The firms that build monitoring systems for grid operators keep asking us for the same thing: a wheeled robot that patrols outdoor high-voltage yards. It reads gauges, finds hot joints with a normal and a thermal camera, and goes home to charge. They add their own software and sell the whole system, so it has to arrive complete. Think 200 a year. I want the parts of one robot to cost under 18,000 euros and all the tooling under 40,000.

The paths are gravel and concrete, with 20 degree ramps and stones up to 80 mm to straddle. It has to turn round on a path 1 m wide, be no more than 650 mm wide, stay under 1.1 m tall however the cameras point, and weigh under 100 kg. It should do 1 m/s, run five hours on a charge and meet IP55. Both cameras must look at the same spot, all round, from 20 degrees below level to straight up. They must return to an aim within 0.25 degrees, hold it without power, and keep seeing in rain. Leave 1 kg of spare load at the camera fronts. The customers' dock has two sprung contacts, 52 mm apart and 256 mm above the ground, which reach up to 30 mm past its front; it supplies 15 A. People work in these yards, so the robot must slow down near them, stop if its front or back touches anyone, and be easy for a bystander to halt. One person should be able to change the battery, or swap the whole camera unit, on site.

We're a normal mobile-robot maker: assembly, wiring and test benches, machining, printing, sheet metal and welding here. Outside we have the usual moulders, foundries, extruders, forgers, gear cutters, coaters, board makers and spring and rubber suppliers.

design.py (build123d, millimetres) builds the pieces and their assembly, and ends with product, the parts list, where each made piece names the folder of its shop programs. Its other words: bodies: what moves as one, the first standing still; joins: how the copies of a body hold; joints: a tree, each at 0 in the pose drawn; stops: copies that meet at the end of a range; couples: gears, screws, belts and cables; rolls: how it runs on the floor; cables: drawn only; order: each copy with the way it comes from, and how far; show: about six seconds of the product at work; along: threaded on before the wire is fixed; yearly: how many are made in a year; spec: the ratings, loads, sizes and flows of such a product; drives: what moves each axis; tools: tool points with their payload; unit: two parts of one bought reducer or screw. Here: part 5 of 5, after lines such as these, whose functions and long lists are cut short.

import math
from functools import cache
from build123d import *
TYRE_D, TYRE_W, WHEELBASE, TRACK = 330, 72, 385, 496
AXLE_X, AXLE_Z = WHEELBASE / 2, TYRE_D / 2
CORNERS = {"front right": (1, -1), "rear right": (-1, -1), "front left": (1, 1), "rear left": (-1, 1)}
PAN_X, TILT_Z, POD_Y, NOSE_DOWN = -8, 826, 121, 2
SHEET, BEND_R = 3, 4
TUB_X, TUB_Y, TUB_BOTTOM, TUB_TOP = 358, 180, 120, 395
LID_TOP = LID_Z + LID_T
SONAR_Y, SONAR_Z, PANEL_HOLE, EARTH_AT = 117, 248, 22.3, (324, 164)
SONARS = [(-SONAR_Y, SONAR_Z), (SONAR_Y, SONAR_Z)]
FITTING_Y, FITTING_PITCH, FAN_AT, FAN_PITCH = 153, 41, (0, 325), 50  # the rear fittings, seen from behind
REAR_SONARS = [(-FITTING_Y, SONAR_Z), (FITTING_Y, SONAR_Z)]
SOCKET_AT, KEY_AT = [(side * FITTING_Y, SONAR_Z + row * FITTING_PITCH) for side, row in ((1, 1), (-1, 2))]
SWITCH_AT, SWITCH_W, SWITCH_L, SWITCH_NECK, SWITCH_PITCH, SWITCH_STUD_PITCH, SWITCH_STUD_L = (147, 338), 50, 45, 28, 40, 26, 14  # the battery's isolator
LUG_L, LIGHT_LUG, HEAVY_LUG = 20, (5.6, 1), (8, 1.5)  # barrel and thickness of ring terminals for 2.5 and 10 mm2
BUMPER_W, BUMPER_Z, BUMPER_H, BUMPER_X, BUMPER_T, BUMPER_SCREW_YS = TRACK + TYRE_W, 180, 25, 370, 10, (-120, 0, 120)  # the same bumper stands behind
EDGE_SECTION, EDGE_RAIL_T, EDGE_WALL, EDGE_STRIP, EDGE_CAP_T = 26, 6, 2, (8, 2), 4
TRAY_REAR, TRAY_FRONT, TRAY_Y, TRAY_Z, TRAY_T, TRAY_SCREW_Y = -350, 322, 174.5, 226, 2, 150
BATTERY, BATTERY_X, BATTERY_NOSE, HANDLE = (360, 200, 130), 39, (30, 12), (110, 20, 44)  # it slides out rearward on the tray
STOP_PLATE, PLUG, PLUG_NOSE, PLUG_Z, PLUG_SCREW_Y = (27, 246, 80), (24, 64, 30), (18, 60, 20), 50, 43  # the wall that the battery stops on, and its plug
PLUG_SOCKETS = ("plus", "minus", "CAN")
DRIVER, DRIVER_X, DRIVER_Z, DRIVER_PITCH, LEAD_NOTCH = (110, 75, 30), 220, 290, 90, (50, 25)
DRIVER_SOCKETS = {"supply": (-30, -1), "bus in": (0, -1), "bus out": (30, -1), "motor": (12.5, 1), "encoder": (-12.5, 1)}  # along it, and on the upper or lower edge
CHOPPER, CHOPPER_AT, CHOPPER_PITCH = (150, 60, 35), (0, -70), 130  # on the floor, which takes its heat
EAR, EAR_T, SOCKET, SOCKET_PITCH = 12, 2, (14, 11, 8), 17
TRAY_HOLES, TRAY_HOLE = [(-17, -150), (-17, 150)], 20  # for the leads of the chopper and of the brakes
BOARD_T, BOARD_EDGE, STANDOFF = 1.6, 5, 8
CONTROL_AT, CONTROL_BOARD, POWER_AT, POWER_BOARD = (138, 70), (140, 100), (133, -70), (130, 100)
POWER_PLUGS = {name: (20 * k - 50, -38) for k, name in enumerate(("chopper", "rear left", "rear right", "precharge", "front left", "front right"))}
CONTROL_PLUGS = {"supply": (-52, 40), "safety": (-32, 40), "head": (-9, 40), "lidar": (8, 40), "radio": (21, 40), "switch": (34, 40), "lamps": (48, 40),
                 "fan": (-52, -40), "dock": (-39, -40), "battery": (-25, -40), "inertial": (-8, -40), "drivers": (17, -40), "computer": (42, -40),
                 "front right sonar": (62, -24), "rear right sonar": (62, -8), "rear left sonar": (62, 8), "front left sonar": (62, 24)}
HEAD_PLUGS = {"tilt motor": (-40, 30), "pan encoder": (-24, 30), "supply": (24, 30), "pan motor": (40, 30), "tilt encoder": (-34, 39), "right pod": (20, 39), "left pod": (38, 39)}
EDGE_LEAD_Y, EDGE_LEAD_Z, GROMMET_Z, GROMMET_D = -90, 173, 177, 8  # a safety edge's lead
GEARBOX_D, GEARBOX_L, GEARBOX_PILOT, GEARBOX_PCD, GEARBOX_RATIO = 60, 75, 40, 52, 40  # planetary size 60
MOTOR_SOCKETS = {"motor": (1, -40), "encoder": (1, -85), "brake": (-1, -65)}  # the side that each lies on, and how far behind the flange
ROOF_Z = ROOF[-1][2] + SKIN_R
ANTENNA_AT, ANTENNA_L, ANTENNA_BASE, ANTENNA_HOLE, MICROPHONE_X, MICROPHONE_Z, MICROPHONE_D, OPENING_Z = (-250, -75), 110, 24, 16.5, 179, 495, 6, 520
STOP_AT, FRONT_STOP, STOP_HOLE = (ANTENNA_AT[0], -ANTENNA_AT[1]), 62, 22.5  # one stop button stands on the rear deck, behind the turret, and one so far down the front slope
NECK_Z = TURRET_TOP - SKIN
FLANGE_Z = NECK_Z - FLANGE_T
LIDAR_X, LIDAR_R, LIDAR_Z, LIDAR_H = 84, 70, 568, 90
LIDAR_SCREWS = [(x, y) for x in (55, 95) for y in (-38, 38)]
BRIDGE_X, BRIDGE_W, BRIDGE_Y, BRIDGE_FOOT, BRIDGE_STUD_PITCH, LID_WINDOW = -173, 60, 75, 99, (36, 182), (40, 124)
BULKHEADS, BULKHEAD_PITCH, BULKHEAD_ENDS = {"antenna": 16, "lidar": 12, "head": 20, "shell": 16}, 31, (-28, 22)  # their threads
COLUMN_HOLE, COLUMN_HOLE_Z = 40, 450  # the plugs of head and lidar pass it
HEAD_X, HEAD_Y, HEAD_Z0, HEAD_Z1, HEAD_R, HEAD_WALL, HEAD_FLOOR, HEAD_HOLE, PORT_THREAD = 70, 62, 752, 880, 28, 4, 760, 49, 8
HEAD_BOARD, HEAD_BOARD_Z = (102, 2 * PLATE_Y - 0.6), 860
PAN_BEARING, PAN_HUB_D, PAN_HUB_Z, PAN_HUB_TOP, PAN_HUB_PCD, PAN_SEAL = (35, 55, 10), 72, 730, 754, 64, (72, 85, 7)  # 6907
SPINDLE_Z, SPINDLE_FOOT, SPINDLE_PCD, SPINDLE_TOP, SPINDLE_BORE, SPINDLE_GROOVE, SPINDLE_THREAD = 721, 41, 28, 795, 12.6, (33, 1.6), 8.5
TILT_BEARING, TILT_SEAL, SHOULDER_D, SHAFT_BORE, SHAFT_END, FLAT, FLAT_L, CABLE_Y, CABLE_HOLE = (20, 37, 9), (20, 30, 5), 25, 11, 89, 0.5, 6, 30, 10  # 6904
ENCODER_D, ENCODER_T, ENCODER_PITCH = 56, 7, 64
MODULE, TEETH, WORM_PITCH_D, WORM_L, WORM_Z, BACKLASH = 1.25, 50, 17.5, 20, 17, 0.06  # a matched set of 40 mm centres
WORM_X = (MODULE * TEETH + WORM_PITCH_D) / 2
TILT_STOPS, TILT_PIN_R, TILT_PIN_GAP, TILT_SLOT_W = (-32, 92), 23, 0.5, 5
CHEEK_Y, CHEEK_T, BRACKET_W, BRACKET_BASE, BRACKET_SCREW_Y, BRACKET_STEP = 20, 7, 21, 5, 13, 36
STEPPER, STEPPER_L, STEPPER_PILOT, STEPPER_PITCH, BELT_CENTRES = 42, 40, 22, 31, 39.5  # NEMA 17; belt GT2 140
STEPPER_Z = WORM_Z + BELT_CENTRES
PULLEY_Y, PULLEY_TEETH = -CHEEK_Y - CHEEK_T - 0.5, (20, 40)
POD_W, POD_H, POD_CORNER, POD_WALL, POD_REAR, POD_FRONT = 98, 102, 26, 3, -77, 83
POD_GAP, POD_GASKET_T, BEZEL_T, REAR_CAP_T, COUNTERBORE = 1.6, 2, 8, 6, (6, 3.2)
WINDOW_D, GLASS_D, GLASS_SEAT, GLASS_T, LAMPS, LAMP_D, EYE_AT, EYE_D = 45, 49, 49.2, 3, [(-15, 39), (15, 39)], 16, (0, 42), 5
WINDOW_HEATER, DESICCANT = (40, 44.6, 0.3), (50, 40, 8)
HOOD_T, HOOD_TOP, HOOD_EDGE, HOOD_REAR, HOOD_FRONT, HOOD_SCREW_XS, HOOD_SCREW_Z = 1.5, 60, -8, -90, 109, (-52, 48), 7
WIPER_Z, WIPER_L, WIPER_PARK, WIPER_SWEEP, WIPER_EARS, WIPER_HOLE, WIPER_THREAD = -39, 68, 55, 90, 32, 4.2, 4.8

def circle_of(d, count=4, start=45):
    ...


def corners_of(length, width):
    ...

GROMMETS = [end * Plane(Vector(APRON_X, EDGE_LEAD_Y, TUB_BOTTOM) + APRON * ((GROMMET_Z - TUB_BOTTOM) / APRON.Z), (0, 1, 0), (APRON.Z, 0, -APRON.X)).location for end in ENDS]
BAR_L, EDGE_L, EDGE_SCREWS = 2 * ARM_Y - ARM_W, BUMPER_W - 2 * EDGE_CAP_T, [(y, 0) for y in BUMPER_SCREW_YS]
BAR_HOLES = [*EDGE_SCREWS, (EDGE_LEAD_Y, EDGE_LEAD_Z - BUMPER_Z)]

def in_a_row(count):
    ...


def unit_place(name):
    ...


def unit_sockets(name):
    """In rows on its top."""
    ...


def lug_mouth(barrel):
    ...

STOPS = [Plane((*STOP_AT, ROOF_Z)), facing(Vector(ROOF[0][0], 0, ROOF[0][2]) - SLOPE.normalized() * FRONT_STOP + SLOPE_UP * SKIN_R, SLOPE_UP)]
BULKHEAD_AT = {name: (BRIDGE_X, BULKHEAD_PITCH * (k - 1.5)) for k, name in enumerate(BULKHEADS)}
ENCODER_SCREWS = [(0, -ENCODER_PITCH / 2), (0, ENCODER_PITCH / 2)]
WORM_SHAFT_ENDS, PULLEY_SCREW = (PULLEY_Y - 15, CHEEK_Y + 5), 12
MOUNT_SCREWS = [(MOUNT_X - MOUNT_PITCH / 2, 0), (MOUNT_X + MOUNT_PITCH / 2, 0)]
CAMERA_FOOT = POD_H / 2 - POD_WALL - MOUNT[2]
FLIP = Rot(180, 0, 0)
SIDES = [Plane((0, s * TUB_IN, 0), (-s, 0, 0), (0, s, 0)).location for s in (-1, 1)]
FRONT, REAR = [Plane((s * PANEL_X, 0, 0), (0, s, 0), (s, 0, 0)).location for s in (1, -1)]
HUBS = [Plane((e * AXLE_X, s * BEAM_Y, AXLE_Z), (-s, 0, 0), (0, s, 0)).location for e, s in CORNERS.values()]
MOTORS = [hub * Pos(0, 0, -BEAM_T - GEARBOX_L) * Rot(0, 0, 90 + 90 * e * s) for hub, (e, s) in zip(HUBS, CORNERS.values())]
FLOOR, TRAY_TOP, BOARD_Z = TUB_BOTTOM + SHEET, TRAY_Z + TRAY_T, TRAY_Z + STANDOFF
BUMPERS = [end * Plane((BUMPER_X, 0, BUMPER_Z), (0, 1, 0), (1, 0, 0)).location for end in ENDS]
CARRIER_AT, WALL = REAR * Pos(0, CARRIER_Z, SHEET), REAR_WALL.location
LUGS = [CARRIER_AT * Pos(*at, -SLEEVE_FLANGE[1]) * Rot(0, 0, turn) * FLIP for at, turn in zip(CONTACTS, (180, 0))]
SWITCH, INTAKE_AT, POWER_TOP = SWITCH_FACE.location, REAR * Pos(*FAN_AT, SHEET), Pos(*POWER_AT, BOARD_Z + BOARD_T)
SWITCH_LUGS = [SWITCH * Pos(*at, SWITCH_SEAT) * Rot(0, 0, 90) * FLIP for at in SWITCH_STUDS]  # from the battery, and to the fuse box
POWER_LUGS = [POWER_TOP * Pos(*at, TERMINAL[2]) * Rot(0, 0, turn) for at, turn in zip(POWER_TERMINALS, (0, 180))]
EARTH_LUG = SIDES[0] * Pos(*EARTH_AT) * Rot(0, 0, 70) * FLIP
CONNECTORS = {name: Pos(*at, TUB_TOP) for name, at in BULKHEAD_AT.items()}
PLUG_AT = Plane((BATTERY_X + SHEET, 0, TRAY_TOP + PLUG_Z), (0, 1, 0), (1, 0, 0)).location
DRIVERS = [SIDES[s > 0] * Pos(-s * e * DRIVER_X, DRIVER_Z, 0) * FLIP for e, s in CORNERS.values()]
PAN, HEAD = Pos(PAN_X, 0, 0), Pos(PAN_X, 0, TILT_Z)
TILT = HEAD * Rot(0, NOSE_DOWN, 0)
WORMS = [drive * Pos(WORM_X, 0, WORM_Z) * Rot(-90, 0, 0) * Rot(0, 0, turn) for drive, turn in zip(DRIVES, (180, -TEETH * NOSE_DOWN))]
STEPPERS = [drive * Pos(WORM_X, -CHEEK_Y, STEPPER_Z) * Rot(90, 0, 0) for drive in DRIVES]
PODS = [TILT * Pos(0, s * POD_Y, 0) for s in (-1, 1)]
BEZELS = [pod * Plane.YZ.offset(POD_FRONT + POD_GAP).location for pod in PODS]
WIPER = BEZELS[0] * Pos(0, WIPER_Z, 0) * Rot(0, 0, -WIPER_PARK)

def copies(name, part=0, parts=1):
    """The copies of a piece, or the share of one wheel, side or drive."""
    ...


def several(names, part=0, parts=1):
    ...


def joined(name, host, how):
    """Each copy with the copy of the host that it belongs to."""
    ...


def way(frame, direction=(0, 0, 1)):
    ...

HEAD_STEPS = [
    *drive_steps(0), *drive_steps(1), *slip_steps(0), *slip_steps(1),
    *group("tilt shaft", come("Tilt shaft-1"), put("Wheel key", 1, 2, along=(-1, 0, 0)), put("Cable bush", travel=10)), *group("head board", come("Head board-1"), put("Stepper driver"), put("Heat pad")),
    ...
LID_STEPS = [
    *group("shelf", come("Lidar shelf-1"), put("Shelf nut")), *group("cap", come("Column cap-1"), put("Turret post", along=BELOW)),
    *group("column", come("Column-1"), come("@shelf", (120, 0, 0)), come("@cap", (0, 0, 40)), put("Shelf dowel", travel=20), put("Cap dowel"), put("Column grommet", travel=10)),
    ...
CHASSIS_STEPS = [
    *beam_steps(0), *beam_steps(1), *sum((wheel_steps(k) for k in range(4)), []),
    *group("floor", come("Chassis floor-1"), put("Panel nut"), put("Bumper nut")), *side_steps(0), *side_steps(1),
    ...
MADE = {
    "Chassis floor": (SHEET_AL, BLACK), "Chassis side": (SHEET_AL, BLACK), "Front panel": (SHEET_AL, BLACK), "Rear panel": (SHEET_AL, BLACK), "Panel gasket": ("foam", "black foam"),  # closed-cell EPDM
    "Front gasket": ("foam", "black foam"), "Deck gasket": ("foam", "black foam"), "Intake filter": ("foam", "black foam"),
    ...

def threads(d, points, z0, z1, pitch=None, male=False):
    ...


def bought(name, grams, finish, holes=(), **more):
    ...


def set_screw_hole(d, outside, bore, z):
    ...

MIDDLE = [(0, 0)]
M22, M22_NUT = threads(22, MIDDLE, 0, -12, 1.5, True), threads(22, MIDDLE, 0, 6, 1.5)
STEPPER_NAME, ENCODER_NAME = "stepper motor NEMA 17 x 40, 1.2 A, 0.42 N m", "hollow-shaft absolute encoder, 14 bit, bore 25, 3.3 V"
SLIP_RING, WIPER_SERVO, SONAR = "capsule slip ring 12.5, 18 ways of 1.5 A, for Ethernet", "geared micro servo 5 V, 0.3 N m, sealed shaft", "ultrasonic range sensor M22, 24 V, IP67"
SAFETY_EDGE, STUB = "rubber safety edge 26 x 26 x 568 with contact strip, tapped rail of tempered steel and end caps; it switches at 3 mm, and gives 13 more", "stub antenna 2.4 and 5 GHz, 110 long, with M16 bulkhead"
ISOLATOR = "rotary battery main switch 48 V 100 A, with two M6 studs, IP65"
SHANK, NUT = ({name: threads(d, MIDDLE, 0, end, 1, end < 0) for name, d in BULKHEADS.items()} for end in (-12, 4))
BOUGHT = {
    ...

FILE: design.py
    "Switch stud": bought(ISOLATOR, 10, "nickel", threads(6, MIDDLE, 0, -SWITCH_STUD_L, male=True), material="copper"),
    "Charge socket": bought("charging socket M22 with cap, 48 V 15 A, IP65", 30, "black plastic", M22), "Fitting nut": bought("panel nut M22 x 1.5", 3, "black plastic", M22_NUT),
    "Fan": bought("fan 60 x 25, 24 V 2 W, IP55", 70, "black plastic", threads(4, corners_of(FAN_PITCH, FAN_PITCH), 0, 10)),
    "Safety edge": bought(SAFETY_EDGE, 118, "#25272b rubber", material="rubber EPDM"), "Edge cap": bought(SAFETY_EDGE, 2, "black rubber", material="rubber EPDM"),
    "Edge rail": bought(SAFETY_EDGE, 578, "zinc steel", threads(4, EDGE_SCREWS, 0, EDGE_RAIL_T), material="alloy steel 42CrMo4"),
    **{name: bought(f"cable grommet for a hole of {d} mm in {wall} mm sheet", d / 20, "black rubber", material="rubber EPDM") for name, d, wall in (("Grommet", GROMMET_D, SHEET), ("Tray grommet", TRAY_HOLE, TRAY_T),
       ("Column grommet", COLUMN_HOLE, SHEET))},
    "Cable bush": bought("cable bush for a 10 mm hole", 0.3, "black rubber", material="rubber EPDM"),
    "Side lamp": bought("LED panel 24 V 1.5 W", 30, "white plastic"), "Microphone": bought("waterproof microphone in a rubber boot, for a 6 mm hole", 2, "black rubber", material="rubber EPDM"),
    "Antenna": bought(STUB, 25, "black plastic"), "Antenna base": bought(STUB, 35, "nickel", threads(16, MIDDLE, 0, -16, 1, True)), "Antenna nut": bought("bulkhead nut M16 x 1", 5, "nickel", NUT["antenna"]),
    "Lidar": bought("planar lidar 190 degrees, 80 m, 25 Hz, 24 V 15 W, IP67", 3700, "#0c0c0e plastic", threads(5, [(x - LIDAR_X, y) for x, y in LIDAR_SCREWS], 0, 10)),
    "Stepper": bought(STEPPER_NAME, 225, "black paint", threads(3, corners_of(STEPPER_PITCH, STEPPER_PITCH), 0, -4.5)), "Stepper rotor": bought(STEPPER_NAME, 55, "steel"),
    **{name: bought(f"timing pulley GT2, {teeth} teeth, bore {bore}", grams, "aluminium", set_screw_hole(3, bore + 8, bore, PULLEY_SCREW))
       for name, teeth, bore, grams in (("Small pulley", PULLEY_TEETH[0], 5, 5), ("Large pulley", PULLEY_TEETH[1], 8, 14))},
    "Belt": bought("timing belt GT2 140 x 6", 1, "black rubber", material="rubber CR"),
    "Encoder": bought(ENCODER_NAME, 30, "black plastic", threads(3, ENCODER_SCREWS, 0, ENCODER_T)), "Encoder ring": bought(ENCODER_NAME, 12, "steel"),
    "Slip ring": bought(SLIP_RING, 8, "black plastic"), "Slip ring rotor": bought(SLIP_RING, 2, "brass"),
    "Zoom camera": bought("zoom camera module 1080p, 30x, 12 V 5 W", 280, "#101012 plastic", threads(3, MOUNT_SCREWS, -CAMERA_FOOT, 6 - CAMERA_FOOT)),
    "Thermal camera": bought("thermal camera module 640 x 512, 12 V 3 W", 220, "#101012 plastic", threads(3, MOUNT_SCREWS, -CAMERA_FOOT, 6 - CAMERA_FOOT)),
    "Camera window": bought("coated glass window 49 x 3", 14, "#0c0e12 plastic", material="glass"), "Thermal window": bought("chalcogenide infrared glass window 49 x 3", 25, "#0a0a0c plastic", material="glass"),
    "Camera lamp": bought("sealed LED lamp 16 mm, 12 V 3 W", 5, "#303236 plastic"), "Light sensor": bought("light sensor 5 mm", 1, "black plastic"),
    "Wiper servo": bought(WIPER_SERVO, 18, "black plastic"), "Wiper shaft": bought(WIPER_SERVO, 3, "stainless steel"), "Wiper blade": bought("wiper rubber 47 mm on a steel spine", 1, "black rubber", material="rubber EPDM"),
}


def hinge(name, body, moves, frame, **more):
    return {"name": name, "type": "hinge", "on": body, "moves": moves, "at": list(frame.position), "axis": way(frame), **more}


BEND, UPWARD = 3.3, Vector(0, 0, 1)  # a cable's bend radius, in diameters


def cable(d, *corners, finish="black rubber", body="frame"):
    """Straight runs and bends; a name among the corners changes to that body."""
    stops = []
    for corner in corners:
        if isinstance(corner, str):
            body = corner
        else:
            stops.append((body, Vector(corner)))
    runs, through = [(b - a).normalized() for (_, a), (_, b) in zip(stops, stops[1:])], []
    for (name, spot), into, out in zip(stops, [runs[0], *runs], [*runs, runs[-1]]):
        back = BEND * d * math.tan(math.radians(into.get_angle(out)) / 2)
        for point, run in [(spot - into * back, into), (spot + out * back, out)][:2 if back > 0.2 else 1]:
            through.append([name, [round(v, 1) for v in point], [round(v, 3) for v in run]])
    return {"d": d, "finish": finish, "through": through}


def rising(d, end, z):
    """From a socket, which is a place and the way that its lead leaves, to the height z."""
    spot, mouth = Vector(end[0]), Vector(end[1])
    corners = [spot] if mouth.Z else [spot, spot + mouth.normalized() * max(mouth.length, BEND * d + 1)]
    return [*corners, Vector(corners[-1].X, corners[-1].Y, z)]


def overhead(d, start, end, z, finish="black rubber", via=()):
    return cable(d, *rising(d, start, z), *[(*at, z) for at in via], *rising(d, end, z)[::-1], finish=finish)


def socket(name, which):
    return (unit_place(name) * Pos(*unit_sockets(name)[which])).position - (0, 0, SOCKET[2]), UPWARD


def battery(which):
    return (PLUG_AT * Pos(in_a_row(len(PLUG_SOCKETS))[PLUG_SOCKETS.index(which)], PLUG[2] / 2 - SOCKET[2], PLUG[0] / 2 + 2)).position, UPWARD


def driver(name, which):
    x, edge = DRIVER_SOCKETS[which]
    return (DRIVERS[[*CORNERS].index(name)] * Pos(x, edge * (DRIVER[1] / 2 + 6), DRIVER[2] / 2)).position, UPWARD


def motor(name, which):
    side, z = MOTOR_SOCKETS[which]
    return (MOTORS[[*CORNERS].index(name)] * Pos(side * (GEARBOX_D / 2 + 10), 0, z)).position


def rear_fitting(at, depth, aside=0):
    """Its lead runs clear of the longest fitting before it rises."""
    return (WALL * Pos(*at, -depth)).position, (72 - depth, aside, 0)


def lug(place, barrel=HEAVY_LUG[0]):
    mouth = place * lug_mouth(barrel)
    return mouth.position, Vector(way(mouth))


def control(name):
    return Vector(*CONTROL_AT, BOARD_Z + BOARD_T) + CONTROL_PLUGS[name], UPWARD


def power(name):
    return POWER_TOP.position + POWER_PLUGS[name], UPWARD


def motor_lead(d, name, which, z, finish):
    """Down through the tray's notch, over the gearbox, and into the motor from its outer side."""
    start, plug, (end, side) = driver(name, which)[0], motor(name, which), CORNERS[name]
    x = plug.X + end * (BEND * d + 2)
    return cable(d, start, (start.X, start.Y, z), (x, plug.Y + side * 45, z), (x, plug.Y, AXLE_Z), plug, finish=finish)

def brake_lead(name):
    (end, side), plug = CORNERS[name], motor(name, "brake")
    x, y = Vector(TRAY_HOLES[1]).X + 2.5 * end, Vector(TRAY_HOLES[1]).Y + 2.5 * side
    return cable(3, plug, plug - (15 * end, 0, 0), (x, y, AXLE_Z + 10), (x, y, 325), *rising(3, socket("Safety relay", name), 325)[::-1], finish=YELLOW)


def contact_lead(place, which, x, *via):
    """It runs beside the battery's way, and is long enough for the rear panel to be laid aside."""
    spot, mouth = lug(place, LIGHT_LUG[0])
    return cable(4, spot, (spot.X, mouth.Y * 112, spot.Z), (x, mouth.Y * 112, spot.Z), (x, mouth.Y * 112, 370), *[(*at, 370) for at in via], *rising(4, socket("Fuse box", which), 370)[::-1],
                 finish=RED if "plus" in which else "black rubber")


def edge_lead(k, name, *corners):
    """corners: from above the tray to the grommet."""
    inside, outside = ((GROMMETS[k] * Pos(0, 0, z)).position for z in (-16, 6.6))
    return cable(3, *rising(3, socket("Safety relay", name), corners[0][2]), *corners, inside, outside, (BUMPERS[k] * Pos(*BAR_HOLES[-1])).position)


def to_bridge(d, name, aside, start, finish="black rubber"):
    """Over the battery's case, into the angled back of a connector."""
    (x, y), z = BULKHEAD_AT[name], TUB_TOP + BULKHEAD_ENDS[0] + 6
    return cable(d, *rising(d, start, z), (BATTERY_X, y + aside, z), (x + math.sqrt((BULKHEADS[name] / 2 - 1) ** 2 - aside ** 2), y + aside, z), finish=finish)


def on_lid(d, name, *corners, finish="black rubber", aside=(0, 0)):
    """From the top of a connector up to the height of the first corner."""
    return cable(d, *rising(d, ((CONNECTORS[name] * Pos(*aside, BULKHEAD_ENDS[1])).position, UPWARD), corners[0][2]), *corners, finish=finish)


def in_pod(d, pod, *corners):
    return cable(d, *[(pod * Pos(*p)).position for p in corners], body="pods")


def in_head(d, *corners, finish="black rubber"):
    """x is measured from the pan axis."""
    return cable(d, *[c if isinstance(c, str) else Vector(c) + (PAN_X, 0, 0) for c in corners], finish=finish, body="head")


def head_plug(name, drop):
    return [(*HEAD_PLUGS[name], HEAD_BOARD_Z), (*HEAD_PLUGS[name], HEAD_BOARD_Z - drop)]


def into_pod(side, x, z, *corners):
    """From above the tilt shaft into its cross hole, along its bore, and on in a pod."""
    inside = [(x, CABLE_Y + 2 * side, 21), (x, CABLE_Y + 2 * side, z), (x, side * POD_LANE, z), *[(u, side * v, w) for u, v, w in corners]]
    return ["pods", *[(TILT * Pos(*p)).position - (PAN_X, 0, 0) for p in inside]]


RED, ORANGE, BLUE, GREY, YELLOW, GREEN = "#b3261e plastic", "#d9731a plastic", "#2a62b8 plastic", "#8a8d92 plastic", "#d8b81c plastic", "#4f9a2e plastic"
LID_RUN, LIDAR_PLUG_Z, SLIP_RING_FOOT, SLIP_RING_TOP, POD_LANE = LID_TOP + 32, LIDAR_Z + 34, SPINDLE_TOP - 26, SPINDLE_TOP + 6, SHAFT_END + 5
BUS_ORDER = ("front right", "rear right", "rear left", "front left")
BUS_STARTS = [control("drivers"), *[driver(name, "bus out") for name in BUS_ORDER]]
STRAP_STUD = (SIDES[1] * Pos(*EARTH_AT, SHEET + 1)).position - (0, 0, 4)
CABLES = [
    # 36 V, out
    overhead(7, battery("plus"), lug(SWITCH_LUGS[0]), 384, RED, [(-20, -134)]), overhead(7, lug(SWITCH_LUGS[1]), socket("Fuse box", "plus in"), 384, RED, [(-255, -148), (-170, -148)]),
    overhead(7, socket("Fuse box", "plus out"), socket("Contactor", "in"), 320, RED), overhead(7, socket("Contactor", "out"), lug(POWER_LUGS[0]), 322, RED, [(60, -85)]),
    overhead(3, socket("Fuse box", "precharge"), socket("Precharge relay", "in"), 330, RED, [(-40, -171), (80, -171)]), overhead(3, socket("Precharge relay", "out"), power("precharge"), 285, RED),
    *[overhead(5, power(name), driver(name, "supply"), 368, RED, [(-170, -122)] * (name == "rear right")) for name in CORNERS],
    cable(5, (*CHOPPER_AT, FLOOR + CHOPPER[2] - SOCKET[2]), (*CHOPPER_AT, 190), (*TRAY_HOLES[0], 190), (*TRAY_HOLES[0], 312), *rising(5, power("chopper"), 312)[::-1], finish=RED),
    # 36 V, back
    overhead(7, socket("Fuse box", "minus in"), battery("minus"), 356, via=[(40, -116), (100, -80)]), overhead(7, lug(POWER_LUGS[1]), socket("Fuse box", "minus out"), 334, via=[(55, -116), (-20, -116)]),
    # Charging
    overhead(6, rear_fitting(SOCKET_AT, 25, 30), socket("Fuse box", "socket"), 352), contact_lead(LUGS[0], "dock plus", -310, (-310, -120)), contact_lead(LUGS[1], "dock minus", -270),
    overhead(3, socket("Fuse box", "sense"), control("dock"), 366, GREY), overhead(3, battery("CAN"), control("battery"), 310, GREY),
    # Wheels
    *[motor_lead(d, name, which, z, finish) for name in CORNERS for d, which, z, finish in ((7, "motor", 200, ORANGE), (5, "encoder", 207, GREY))], *[brake_lead(name) for name in CORNERS],
    *[overhead(4, start, driver(name, "bus in"), z, GREY, via) for start, name, z, via in zip(BUS_STARTS, BUS_ORDER, (360, 392, 376, 360), ((), (), [(-DRIVER_X, -BRIDGE_FOOT)], ()))],
    # 24 V and data
    overhead(6, socket("Fuse box", "converter"), socket("Converter", "input"), 379, RED),
    overhead(4, socket("Converter", "computer"), socket("Computer", "supply"), 382, RED), overhead(4, socket("Converter", "control"), control("supply"), 340, RED),
    *[overhead(3, control(plug), socket(unit, which), z, finish) for plug, unit, which, z, finish in (
        ("safety", "Safety relay", "control", 332, YELLOW), ("computer", "Computer", "CAN", 300, GREY), ("inertial", "Inertial unit", "data", 270, GREY), ("radio", "Radio", "supply", 280, RED), ("switch", "Network switch", "supply", 286, RED))],
    overhead(4, socket("Network switch", "radio"), socket("Radio", "network"), 280, BLUE), overhead(4, socket("Network switch", "computer"), socket("Computer", "network"), 305, BLUE),
    overhead(3, control("fan"), ((REAR * Pos(FAN_AT[0], FAN_AT[1] + 30, -13)).position, UPWARD), 388, via=[(-130, 88), (-220, 88)]),
    *[overhead(3, control(f"front {name} sonar"), ((FRONT * Pos(*at, SHEET - 32)).position, (-1, 0, 0)), 312) for name, at in zip(("right", "left"), SONARS)],
    *[overhead(3, control(f"rear {name} sonar"), rear_fitting(at, 32, math.copysign(38, at[0])), 390, via=[(-130, -math.copysign(BRIDGE_FOOT, at[0]))]) for name, at in zip(("left", "right"), REAR_SONARS)],
    # Stop circuit
    overhead(3, socket("Safety relay", "contactor"), socket("Contactor", "coil"), 344, YELLOW, [(80, 100), (80, -130)]), overhead(3, socket("Safety relay", "precharge"), socket("Precharge relay", "coil"), 338, YELLOW),
    overhead(3, socket("Safety relay", "key"), rear_fitting(KEY_AT, 45), 352, YELLOW),
    edge_lead(0, "front edge", (335, EDGE_LEAD_Y, 318)), edge_lead(1, "rear edge", (*TRAY_HOLES[1], 318), (*TRAY_HOLES[1], FLOOR + 2), (-100, -EDGE_LEAD_Y, FLOOR + 2), (-290, -EDGE_LEAD_Y, FLOOR + 2)),
    # Earth: the minus bar's one bond to the box, and the strap that drags on the ground
    cable(7, *rising(7, socket("Fuse box", "earth"), 380), (339, -140, 380), (339, -140, 300), (EARTH_LUG * lug_mouth(HEAVY_LUG[0]) * Pos(0, 0, 25)).position, lug(EARTH_LUG)[0], finish=GREEN),
    cable(2, STRAP_STUD, (STRAP_STUD.X, STRAP_STUD.Y, 30), (STRAP_STUD.X - 30, STRAP_STUD.Y, 1)),
    # To the bridge's connectors, and on from them
    to_bridge(3, "antenna", 0, socket("Radio", "antenna")), to_bridge(3, "lidar", 2, control("lidar"), RED), to_bridge(4, "lidar", -2, socket("Network switch", "lidar"), BLUE),
    to_bridge(4, "head", 4.5, control("head"), RED), to_bridge(4, "head", 0, socket("Network switch", "thermal"), BLUE), to_bridge(4, "head", -4.5, socket("Network switch", "zoom"), BLUE),
    to_bridge(3, "shell", 3.5, socket("Safety relay", "stop"), YELLOW), to_bridge(3, "shell", 0, control("lamps")), to_bridge(3, "shell", -3.5, socket("Computer", "microphone")),
    on_lid(3, "antenna", (*ANTENNA_AT, LID_RUN), (*ANTENNA_AT, ROOF_Z - 16)), on_lid(3, "shell", (*STOP_AT, LID_RUN), (*STOP_AT, ROOF_Z - 45), finish=YELLOW, aside=(-3, 0)),
    # From the rear stop button on to the front one
    cable(3, (STOP_AT[0], STOP_AT[1] + 5, ROOF_Z - 45), (STOP_AT[0], STOP_AT[1] + 5, LID_TOP + 8), (STOP_AT[0], 150, LID_TOP + 8), (170, 150, LID_TOP + 8),
          *[(STOPS[1].location * Pos(0, 0, z)).position for z in (-58, -45)], finish=YELLOW),
    on_lid(3, "shell", (-70, 125, LID_RUN), (60, 125, LID_RUN), (MICROPHONE_X - 30, 0, LID_RUN), (MICROPHONE_X - 30, 0, MICROPHONE_Z), (MICROPHONE_X - 12, 0, MICROPHONE_Z), aside=(3, 0)),
    *[on_lid(3, "shell", (-120, 60 + 30 * s, LID_RUN), (-90, 140 * s, LID_RUN), (40, 204 * s, LID_RUN), (40, 204 * s, 374), (40, 222 * s, 374), aside=(0, 3 * s)) for s in (-1, 1)],
    on_lid(6, "lidar", (-34, -6, COLUMN_HOLE_Z), (-34, -6, LIDAR_PLUG_Z), (LIDAR_X - 70, -6, LIDAR_PLUG_Z)),
    # The head's lead lies in a loop behind the lidar, from which its plug draws 250 mm up
    on_lid(8, "head", (-30, 6, COLUMN_HOLE_Z), (-30, 6, 595), (-44, 70, 595), (-44, 70, 688), (-44, -70, 688), (-30, -70, 628), (PAN_X, 0, 628), (PAN_X, 0, FLANGE_Z - 24)),
    # In the head, whose looms are threaded bare and crimped on the bench
    *[cable(4, (PAN_X + x, y, NECK_Z), (PAN_X + x, y, SLIP_RING_FOOT), finish=finish) for (x, y), finish in zip(circle_of(6, 3, 60), (RED, BLUE, BLUE))],
    in_head(1.5, (0, 0, SLIP_RING_TOP), (0, -4, 809), (12, -33, 806), (WORM_X - STEPPER_PITCH / 2, -CHEEK_Y - CHEEK_T - 1, HEAD_FLOOR + STEPPER_Z - STEPPER_PITCH / 2), finish=GREEN),
    in_head(2.5, *head_plug("supply", 49), (0, 8, 809), (0, 0, SLIP_RING_TOP), finish=RED),
    in_head(2.5, *head_plug("pan motor", 44), (WORM_X, CHEEK_Y, HEAD_BOARD_Z - 44)), in_head(2.5, *head_plug("tilt motor", 24), (-WORM_X, 17.5, HEAD_BOARD_Z - 24)),
    in_head(2, *head_plug("pan encoder", 96), (-17.5, 22, HEAD_BOARD_Z - 96), finish=GREY), in_head(2, *head_plug("tilt encoder", 18), (-22, 37, 838), (-22, 45, 838), finish=GREY),
    *[in_head(2, *head_plug(f"{name} pod", 22), (28, 34, 806), (-20, 36, 806), (-20, CABLE_Y + 2 * s, 847), *into_pod(s, 1.5, 2, (-45, POD_LANE, 2), (-45, POD_Y, 2), (rear, POD_Y, 2)), finish=RED)
      for name, s, rear in (("right", -1, -20), ("left", 1, 0))],
    *[in_head(2, (0, 0, SLIP_RING_TOP), (-4, 10, 808), (-16, 26, 808), (-17, CABLE_Y + 2 * s, 847), *into_pod(s, -1.5, -2, (-55, POD_LANE, -2), (-55, POD_Y, -8), (rear, POD_Y, -8)), finish=BLUE) for s, rear in ((-1, -20), (1, 0))],
    *[in_pod(1.5, PODS[0], (-20, y, z0), (-32, y, z0), (-32, y1, z1), (40, y1, z1), *rest) for y, z0, y1, z1, rest in (
        (15, 18, 15, 36, [(81, 15, 39)]), (-15, 18, -15, 36, [(81, -15, 39)]), (0, 18, 0, 38, [(83, 0, 42)]), (15, -20, 20, -36, [(66, 20, -39), (66, 11, -39)]))],
    *[in_pod(0.8, pod, (rear, 18 * s, 0), (rear - 6, 18 * s, 0), (rear - 6, 27 * s, 0), (POD_FRONT + POD_GAP / 2, 27 * s, 0), (POD_FRONT + POD_GAP / 2, 20.6 * s, 0), (POD_FRONT + POD_GAP + BEZEL_T - GLASS_T - WINDOW_HEATER[2], 20.6 * s, 0))
      for pod, s, rear in zip(PODS, (-1, 1), (-20, 0))],
]
HEAD_AXES = ("pan", "tilt")
product = {
    "name": "Substation inspection robot",
    "yearly": 200,
    "pieces": {**{name: {"folder": name.lower().replace(" ", "_"), "material": material, "finish": finish} for name, (material, finish) in MADE.items()}, **BOUGHT},
    "bodies": {
        "frame": ["Chassis floor-1"],
        **{f"{name} wheel": several("Axle, Axle plug, Gearbox output, Wheel bearing inner, Inner spacer, Locknut, Rim, Tyre, Valve, Wheel screw, Hub cap", k, 4) for k, name in enumerate(CORNERS)},
        **{f"{name} rotor": several("Wheel rotor, Gearbox input", k, 4) for k, name in enumerate(CORNERS)},
        "head": several("Head body, Head board, Pan hub, Pan hub screw, Pan bearing outer, Slip ring rotor, Drive side plate, Encoder side plate, Plate screw, Encoder, Pan encoder screw, Tilt encoder screw, "
                        "Worm bracket, Bracket screw, Bracket dowel, Worm bearing outer, Stepper, Stepper screw, Belt, Tilt bearing outer, Tilt seal, Plate dowel, Plate ring, Breather, Stepper driver, Heat pad, Tilt stop pin"),
        **{f"{name} worm": several("Worm, Worm shim, Worm shaft, Worm set screw, Worm bearing inner, Large pulley, Large pulley screw", k, 2) for k, name in enumerate(HEAD_AXES)},
        **{f"{name} rotor": several("Stepper rotor, Small pulley, Small pulley screw", k, 2) for k, name in enumerate(HEAD_AXES)},
        "pods": several("Worm wheel, Slip hub, Disc spring, Tab washer, Slip nut, Wheel key, Encoder ring", 1, 2) + several(
            "Tilt shaft, Cable bush, Wave washer, Pod ring, Wiper ring, Tilt bearing inner, Right pod tube, Left pod tube, Pod hub, Pod hub screw, Pod set screw, Camera mount, Mount screw, Zoom camera, Thermal camera, Pod gasket, Camera bezel, Thermal bezel, "
            "Rear cap, Pod screw, Camera window, Thermal window, Camera lamp, Light sensor, Right sun hood, Left sun hood, Hood screw, Wiper servo, Servo screw, Window heater, Desiccant"),
        "wiper": several("Wiper shaft, Wiper arm, Wiper spring, Spring screw, Wiper blade, Wiper set screw"),
    },
    "joins": [
        *joined("Chassis side", "Chassis floor", "weld"), *[[rail, side, "weld"] for rail in copies("Tray rail") for side in copies("Chassis side")], *joined("Bumper arm", "Bumper bar", "weld"),  # MIG fillets
        *joined("Column cap", "Column", "weld"), *joined("Lidar shelf", "Column", "weld"),
        *[join for name, host in (("Panel nut", "Chassis floor"), ("Bumper nut", "Chassis floor"), ("Lid nut", "Chassis side"), ("Beam nut", "Chassis side"), ("Unit nut", "Electronics tray"),
                                  ("Standoff", "Electronics tray"), ("Column nut", "Top plate"), ("Grommet", "Chassis floor"), ("Drain plug", "Chassis floor"), ("Tray grommet", "Electronics tray"),
                                  ("Shelf nut", "Lidar shelf"), ("Shelf dowel", "Lidar shelf"), ("Turret post", "Column cap"), ("Cap dowel", "Column cap"), ("Base dowel", "Pan base"),
                                  ("Plug post", "Battery stop"), ("Bridge stud", "Battery case"), ("Column grommet", "Column"), ("Plate dowel", "Head body"), ("Tilt stop pin", "Drive side plate"),
                                  ("Cable bush", "Tilt shaft"), ("Wheel bearing inner", "Axle"), ("Wheel seal", "Bearing housing"), ("Axle plug", "Axle"),
                                  ("Microphone", "Deck shell"), ("Valve", "Rim"), ("Hub cap", "Rim"), ("Pan seal", "Pan base"), ("Pan bearing inner", "Pan spindle")) for join in joined(name, host, "press")],
        *[[f"{name}-{k + 1}", plate, "press"] for name in ("Tilt bearing outer", "Tilt seal") for k, plate in enumerate(("Drive side plate-1", "Encoder side plate-1"))],
        *[[dowel, host, "press"] for k, host in enumerate(("Head body-1", "Drive side plate-1")) for dowel in copies("Bracket dowel", k, 2)],
        ["Wheel key-1", "Pan spindle-1", "press"], ["Wheel key-2", "Tilt shaft-1", "press"], *joined("Cover nut", "Deck shell", "crimp"),
        *joined("Power terminal", "Power board", "solder"), *joined("Stepper driver", "Head board", "solder"),
        *joined("Block insert", "Shell block", "press"),  # set hot
        *joined("Tyre", "Rim", "press"),  # levered over the lip; air seats the beads
        *joined("Housing circlip", "Bearing housing", "snap"), *joined("Spindle circlip", "Pan spindle", "snap"), *joined("Wheel circlip", "Pan spindle", "snap"),  # fitted with pliers
        *[join for name, host in (("Edge trim", "Deck shell"), ("Lamp lens", "Deck shell"), ("Side lamp", "Lamp lens"), ("Shell block", "Deck shell"), ("Brow", "Turret cover"),
                                  ("Camera window", "Camera bezel"), ("Thermal window", "Thermal bezel"), ("Camera lamp", "Camera bezel"), ("Light sensor", "Camera bezel"), ("Wiper blade", "Wiper spring"),
                                  ("Lid seal", "Top plate"), ("Window seal", "Top plate"), ("Panel gasket", "Rear panel"), ("Front gasket", "Front panel"), ("Deck gasket", "Deck cover"), ("Intake seal", "Rear panel"),
                                  ("Safety edge", "Edge rail"), ("Edge cap", "Safety edge"), ("Battery pad", "Battery case"), ("Heat pad", "Stepper driver"), ("Desiccant", "Rear cap"))
          for join in joined(name, host, "glue")],
        *[[washer, panel, "glue"] for k, panel in enumerate(("Front panel-1", "Rear panel-1")) for washer in copies("Panel washer", k, 2)],
        ["Window heater-1", "Camera window-1", "glue"], ["Window heater-2", "Thermal window-1", "glue"],
        *joined("Slip ring", "Pan spindle", "glue"), ["Encoder ring-1", "Pan spindle-1", "glue"], ["Encoder ring-2", "Tilt shaft-1", "glue"],  # weak retaining compound, which parts by hand
        # Screws hold these, and no routine service opens them; the glue is flange sealant
        *[join for name, host in (("Side beam", "Chassis side"), ("Bearing housing", "Side beam"), ("Fan", "Rear panel"), ("Contact carrier", "Rear panel"), ("Charging contact", "Contact carrier"),
                                  ("Servo driver", "Chassis side"), ("Brake chopper", "Chassis floor"), ("Head flange", "Pan base"), ("Pan hub", "Head body")) for join in joined(name, host, "glue")],
        *[[f"{name}-{k + 1}", tube, "glue"] for name in ("Pod hub", "Camera mount") for k, tube in enumerate(("Right pod tube-1", "Left pod tube-1"))],
    ],
    "joints": [
        *[{**hinge(f"{name} {part}", "frame", f"{name} {part}", hub), "axis": [0, 1, 0]} for name, hub in zip(CORNERS, HUBS) for part in ("wheel", "rotor")],
        hinge("pan", "frame", "head", PAN * Pos(0, 0, PAN_HUB_TOP)),
        hinge("tilt", "head", "pods", HEAD * Rot(90, 0, 0), range=[NOSE_DOWN + stop for stop in TILT_STOPS]),
        *[hinge(f"{name} worm", "head", f"{name} worm", worm) for name, worm in zip(HEAD_AXES, WORMS)],
        *[hinge(f"{name} rotor", "head", f"{name} rotor", stepper * FLIP) for name, stepper in zip(HEAD_AXES, STEPPERS)],
        hinge("wiper", "pods", "wiper", WIPER, range=[0, WIPER_SWEEP]),
    ],
    "stops": [{"joint": "tilt", "at": NOSE_DOWN + stop, "between": ["Slip hub-2", "Tilt stop pin-1"]} for stop in TILT_STOPS],
    "couples": [
        *[{"follows": f"{name} rotor", "drive": f"{name} wheel", "ratio": GEARBOX_RATIO, "between": [f"Gearbox input-{k + 1}", f"Gearbox output-{k + 1}"], "unit": True} for k, name in enumerate(CORNERS)],
        *[{"follows": f"{name} worm", "drive": name, "ratio": ratio, "between": [f"Worm-{k + 1}", f"Worm wheel-{k + 1}"]} for k, (name, ratio) in enumerate(zip(HEAD_AXES, (TEETH, TEETH)))],
        *[{"follows": f"{name} rotor", "drive": f"{name} worm", "between": [f"Small pulley-{k + 1}", f"Large pulley-{k + 1}"], "belt": f"Belt-{k + 1}"} for k, name in enumerate(HEAD_AXES)],
    ],
    "drives": [
        *[{"joint": f"{name} wheel", "by": [f"Wheel motor-{k + 1}", f"Wheel rotor-{k + 1}"], "rated": 23, "peak": 45, "speed": 450, "brake": True} for k, name in enumerate(CORNERS)],
        # 0.2 N m at speed x 100 x 0.35 through belt and worm. There is no brake: the worm, at 4 degrees of lead, locks itself
        *[{"joint": name, "by": [f"Stepper-{k + 1}", f"Stepper rotor-{k + 1}"], "rated": 6, "peak": 8, "speed": speed, "brake": True} for k, (name, speed) in enumerate(zip(HEAD_AXES, (60, 30)))],
        {"joint": "wiper", "by": ["Wiper servo-1", "Wiper shaft-1"], "rated": 0.15, "peak": 0.3, "speed": 180},
    ],
    "tools": [{"on": "Camera bezel-1", "at": list((BEZELS[0] * Pos(0, 0, BEZEL_T)).position), "payload_kg": 1}],
    "rolls": {"along": [1, 0, 0], "wheels": [[f"{name} wheel", f"Tyre-{k + 1}"] for k, name in enumerate(CORNERS)]},
    # 36 V, 60 A, in single cores of 10 mm2: battery with its fuse, drawer plug, main switch, the fuse box's plus bar, contactor, power board (5 fuses of 15 A); back by the minus bar to the battery.
    #   Every thinner lead begins at a fuse of its own. Four drivers (7 A rated, 14 A peak), each with a lead to its motor and one to its encoder. The chopper burns up to 440 W above 45.5 V, if the battery is cut off or full.
    #   The precharge relay bridges the contactor with 47 ohm (0.9 A at most) for a second before it closes, between a 2 A fuse on the plus bar and one on the power board. The contactor's mirror contact goes back to the safety relay.
    # 36 V: docking contacts (15 A, by the 20 A way) and charge socket (11 A, by the 15 A way), each through a diode and fuse of its own, to the plus bar, and by the main cores and the main switch to the battery. Neither the battery nor a charger
    #   in the socket reaches the bare contacts. The control board's divider across them (1 A way) tells the dock that the robot is there, and the robot that the dock is live. The battery reports its charge by CAN.
    # 24 V, 10 A: fuse box (10 A), converter by two cores, the second to the minus bar; computer (1.5 A); control board (4.8 A), and from it, each by a fuse,
    #   switch, radio, lidar, safety relay, four sonars, fan, side lamps and the head board.
    # Brakes: 24 V, 0.3 A each, from the safety relay's four outputs by a lead to each motor. They hold 0.64 x 40 = 26 N m a wheel.
    # Slip ring: 3 + 3 ways for 24 V, 1.8 A; 2 for CAN; 1 for the stop line; 4 for each camera's Ethernet; 1 for earth.
    # Head board: 24 V, 1.2 A a phase to the two steppers; 3.3 V to their encoders; 5 V to the wiper; 12 V, 1.5 A to cameras, lamps and window heaters. Each pod's lead branches behind its camera.
    # 5 V, 0.1 A: control board to the inertial unit. CAN: computer, control board, battery, drivers, head board. Ethernet: switch to computer, radio, lidar and cameras. Microphone: computer. Antenna: radio.
    # The drivers' bus carries CAN, the stop line, the forward and reverse limits, two lines of safe torque off, and their ready line, without which the safety relay doesn't lift the brakes.
    # Stop buttons, two in series: the safety relay drops the stop line, so that the wheels ramp down at 3 m/s2 and both stepper drivers go off; after 0.5 s it takes torque, brakes and contactor off. The key resets it.
    # Safety edges: the front one drops the forward limit, the rear one the reverse limit. The wheels stop at once, and can drive away. Lidar and sonars slow the robot to 0.15 m/s near anything, and it reverses no faster: it stops in 10 mm.
    # Key at tow: torque and contactor off, brakes lifted, so that it can be pushed. With a flat battery, a charger in the socket feeds them.
    # Earth: the coat is masked under the earth screws and those of lid, column and head flange; the flange's connector earths the head through the slip ring, the box is bonded to the minus bar by 10 mm2, and its strap drags on the ground.
    "cables": CABLES,
    "order": HEAD_STEPS + LID_STEPS + CHASSIS_STEPS,
    "show": [{"move": {"roll": 600}, "seconds": 1.5}, {"move": {"pan": -70, "tilt": 55}, "seconds": 1.8}, {"move": {"wiper": WIPER_SWEEP}, "seconds": 0.5}, {"move": {"wiper": 0}, "seconds": 0.5},
             {"move": {"pan": 20, "tilt": -15}, "seconds": 2.3}, {"move": {"pan": 0, "tilt": 0, "roll": 0}, "seconds": 1.4}],
    "spec": {"grams": 70000, "size": [None, TRACK + TYRE_W + 10, TILT_Z + HOOD_TOP], "volts": 36, "watts": 260, "ip": 55, "run_hours": 5, "hot": {copy: 50 for copy in copies("Window heater")},
             # All that the tyres can push with; and the push on the head that tips the robot
             "loads": [*[{"on": f"Bumper bar-{k}", "newtons": 580, "way": [-end, 0, 0], "at": [end * BUMPER_X, 0, BUMPER_Z]} for k, end in ((1, 1), (2, -1))],
                       {"on": "Head body-1", "newtons": 170, "way": [-1, 0, 0], "at": [PAN_X + HEAD_X, 0, TILT_Z]}]},
}
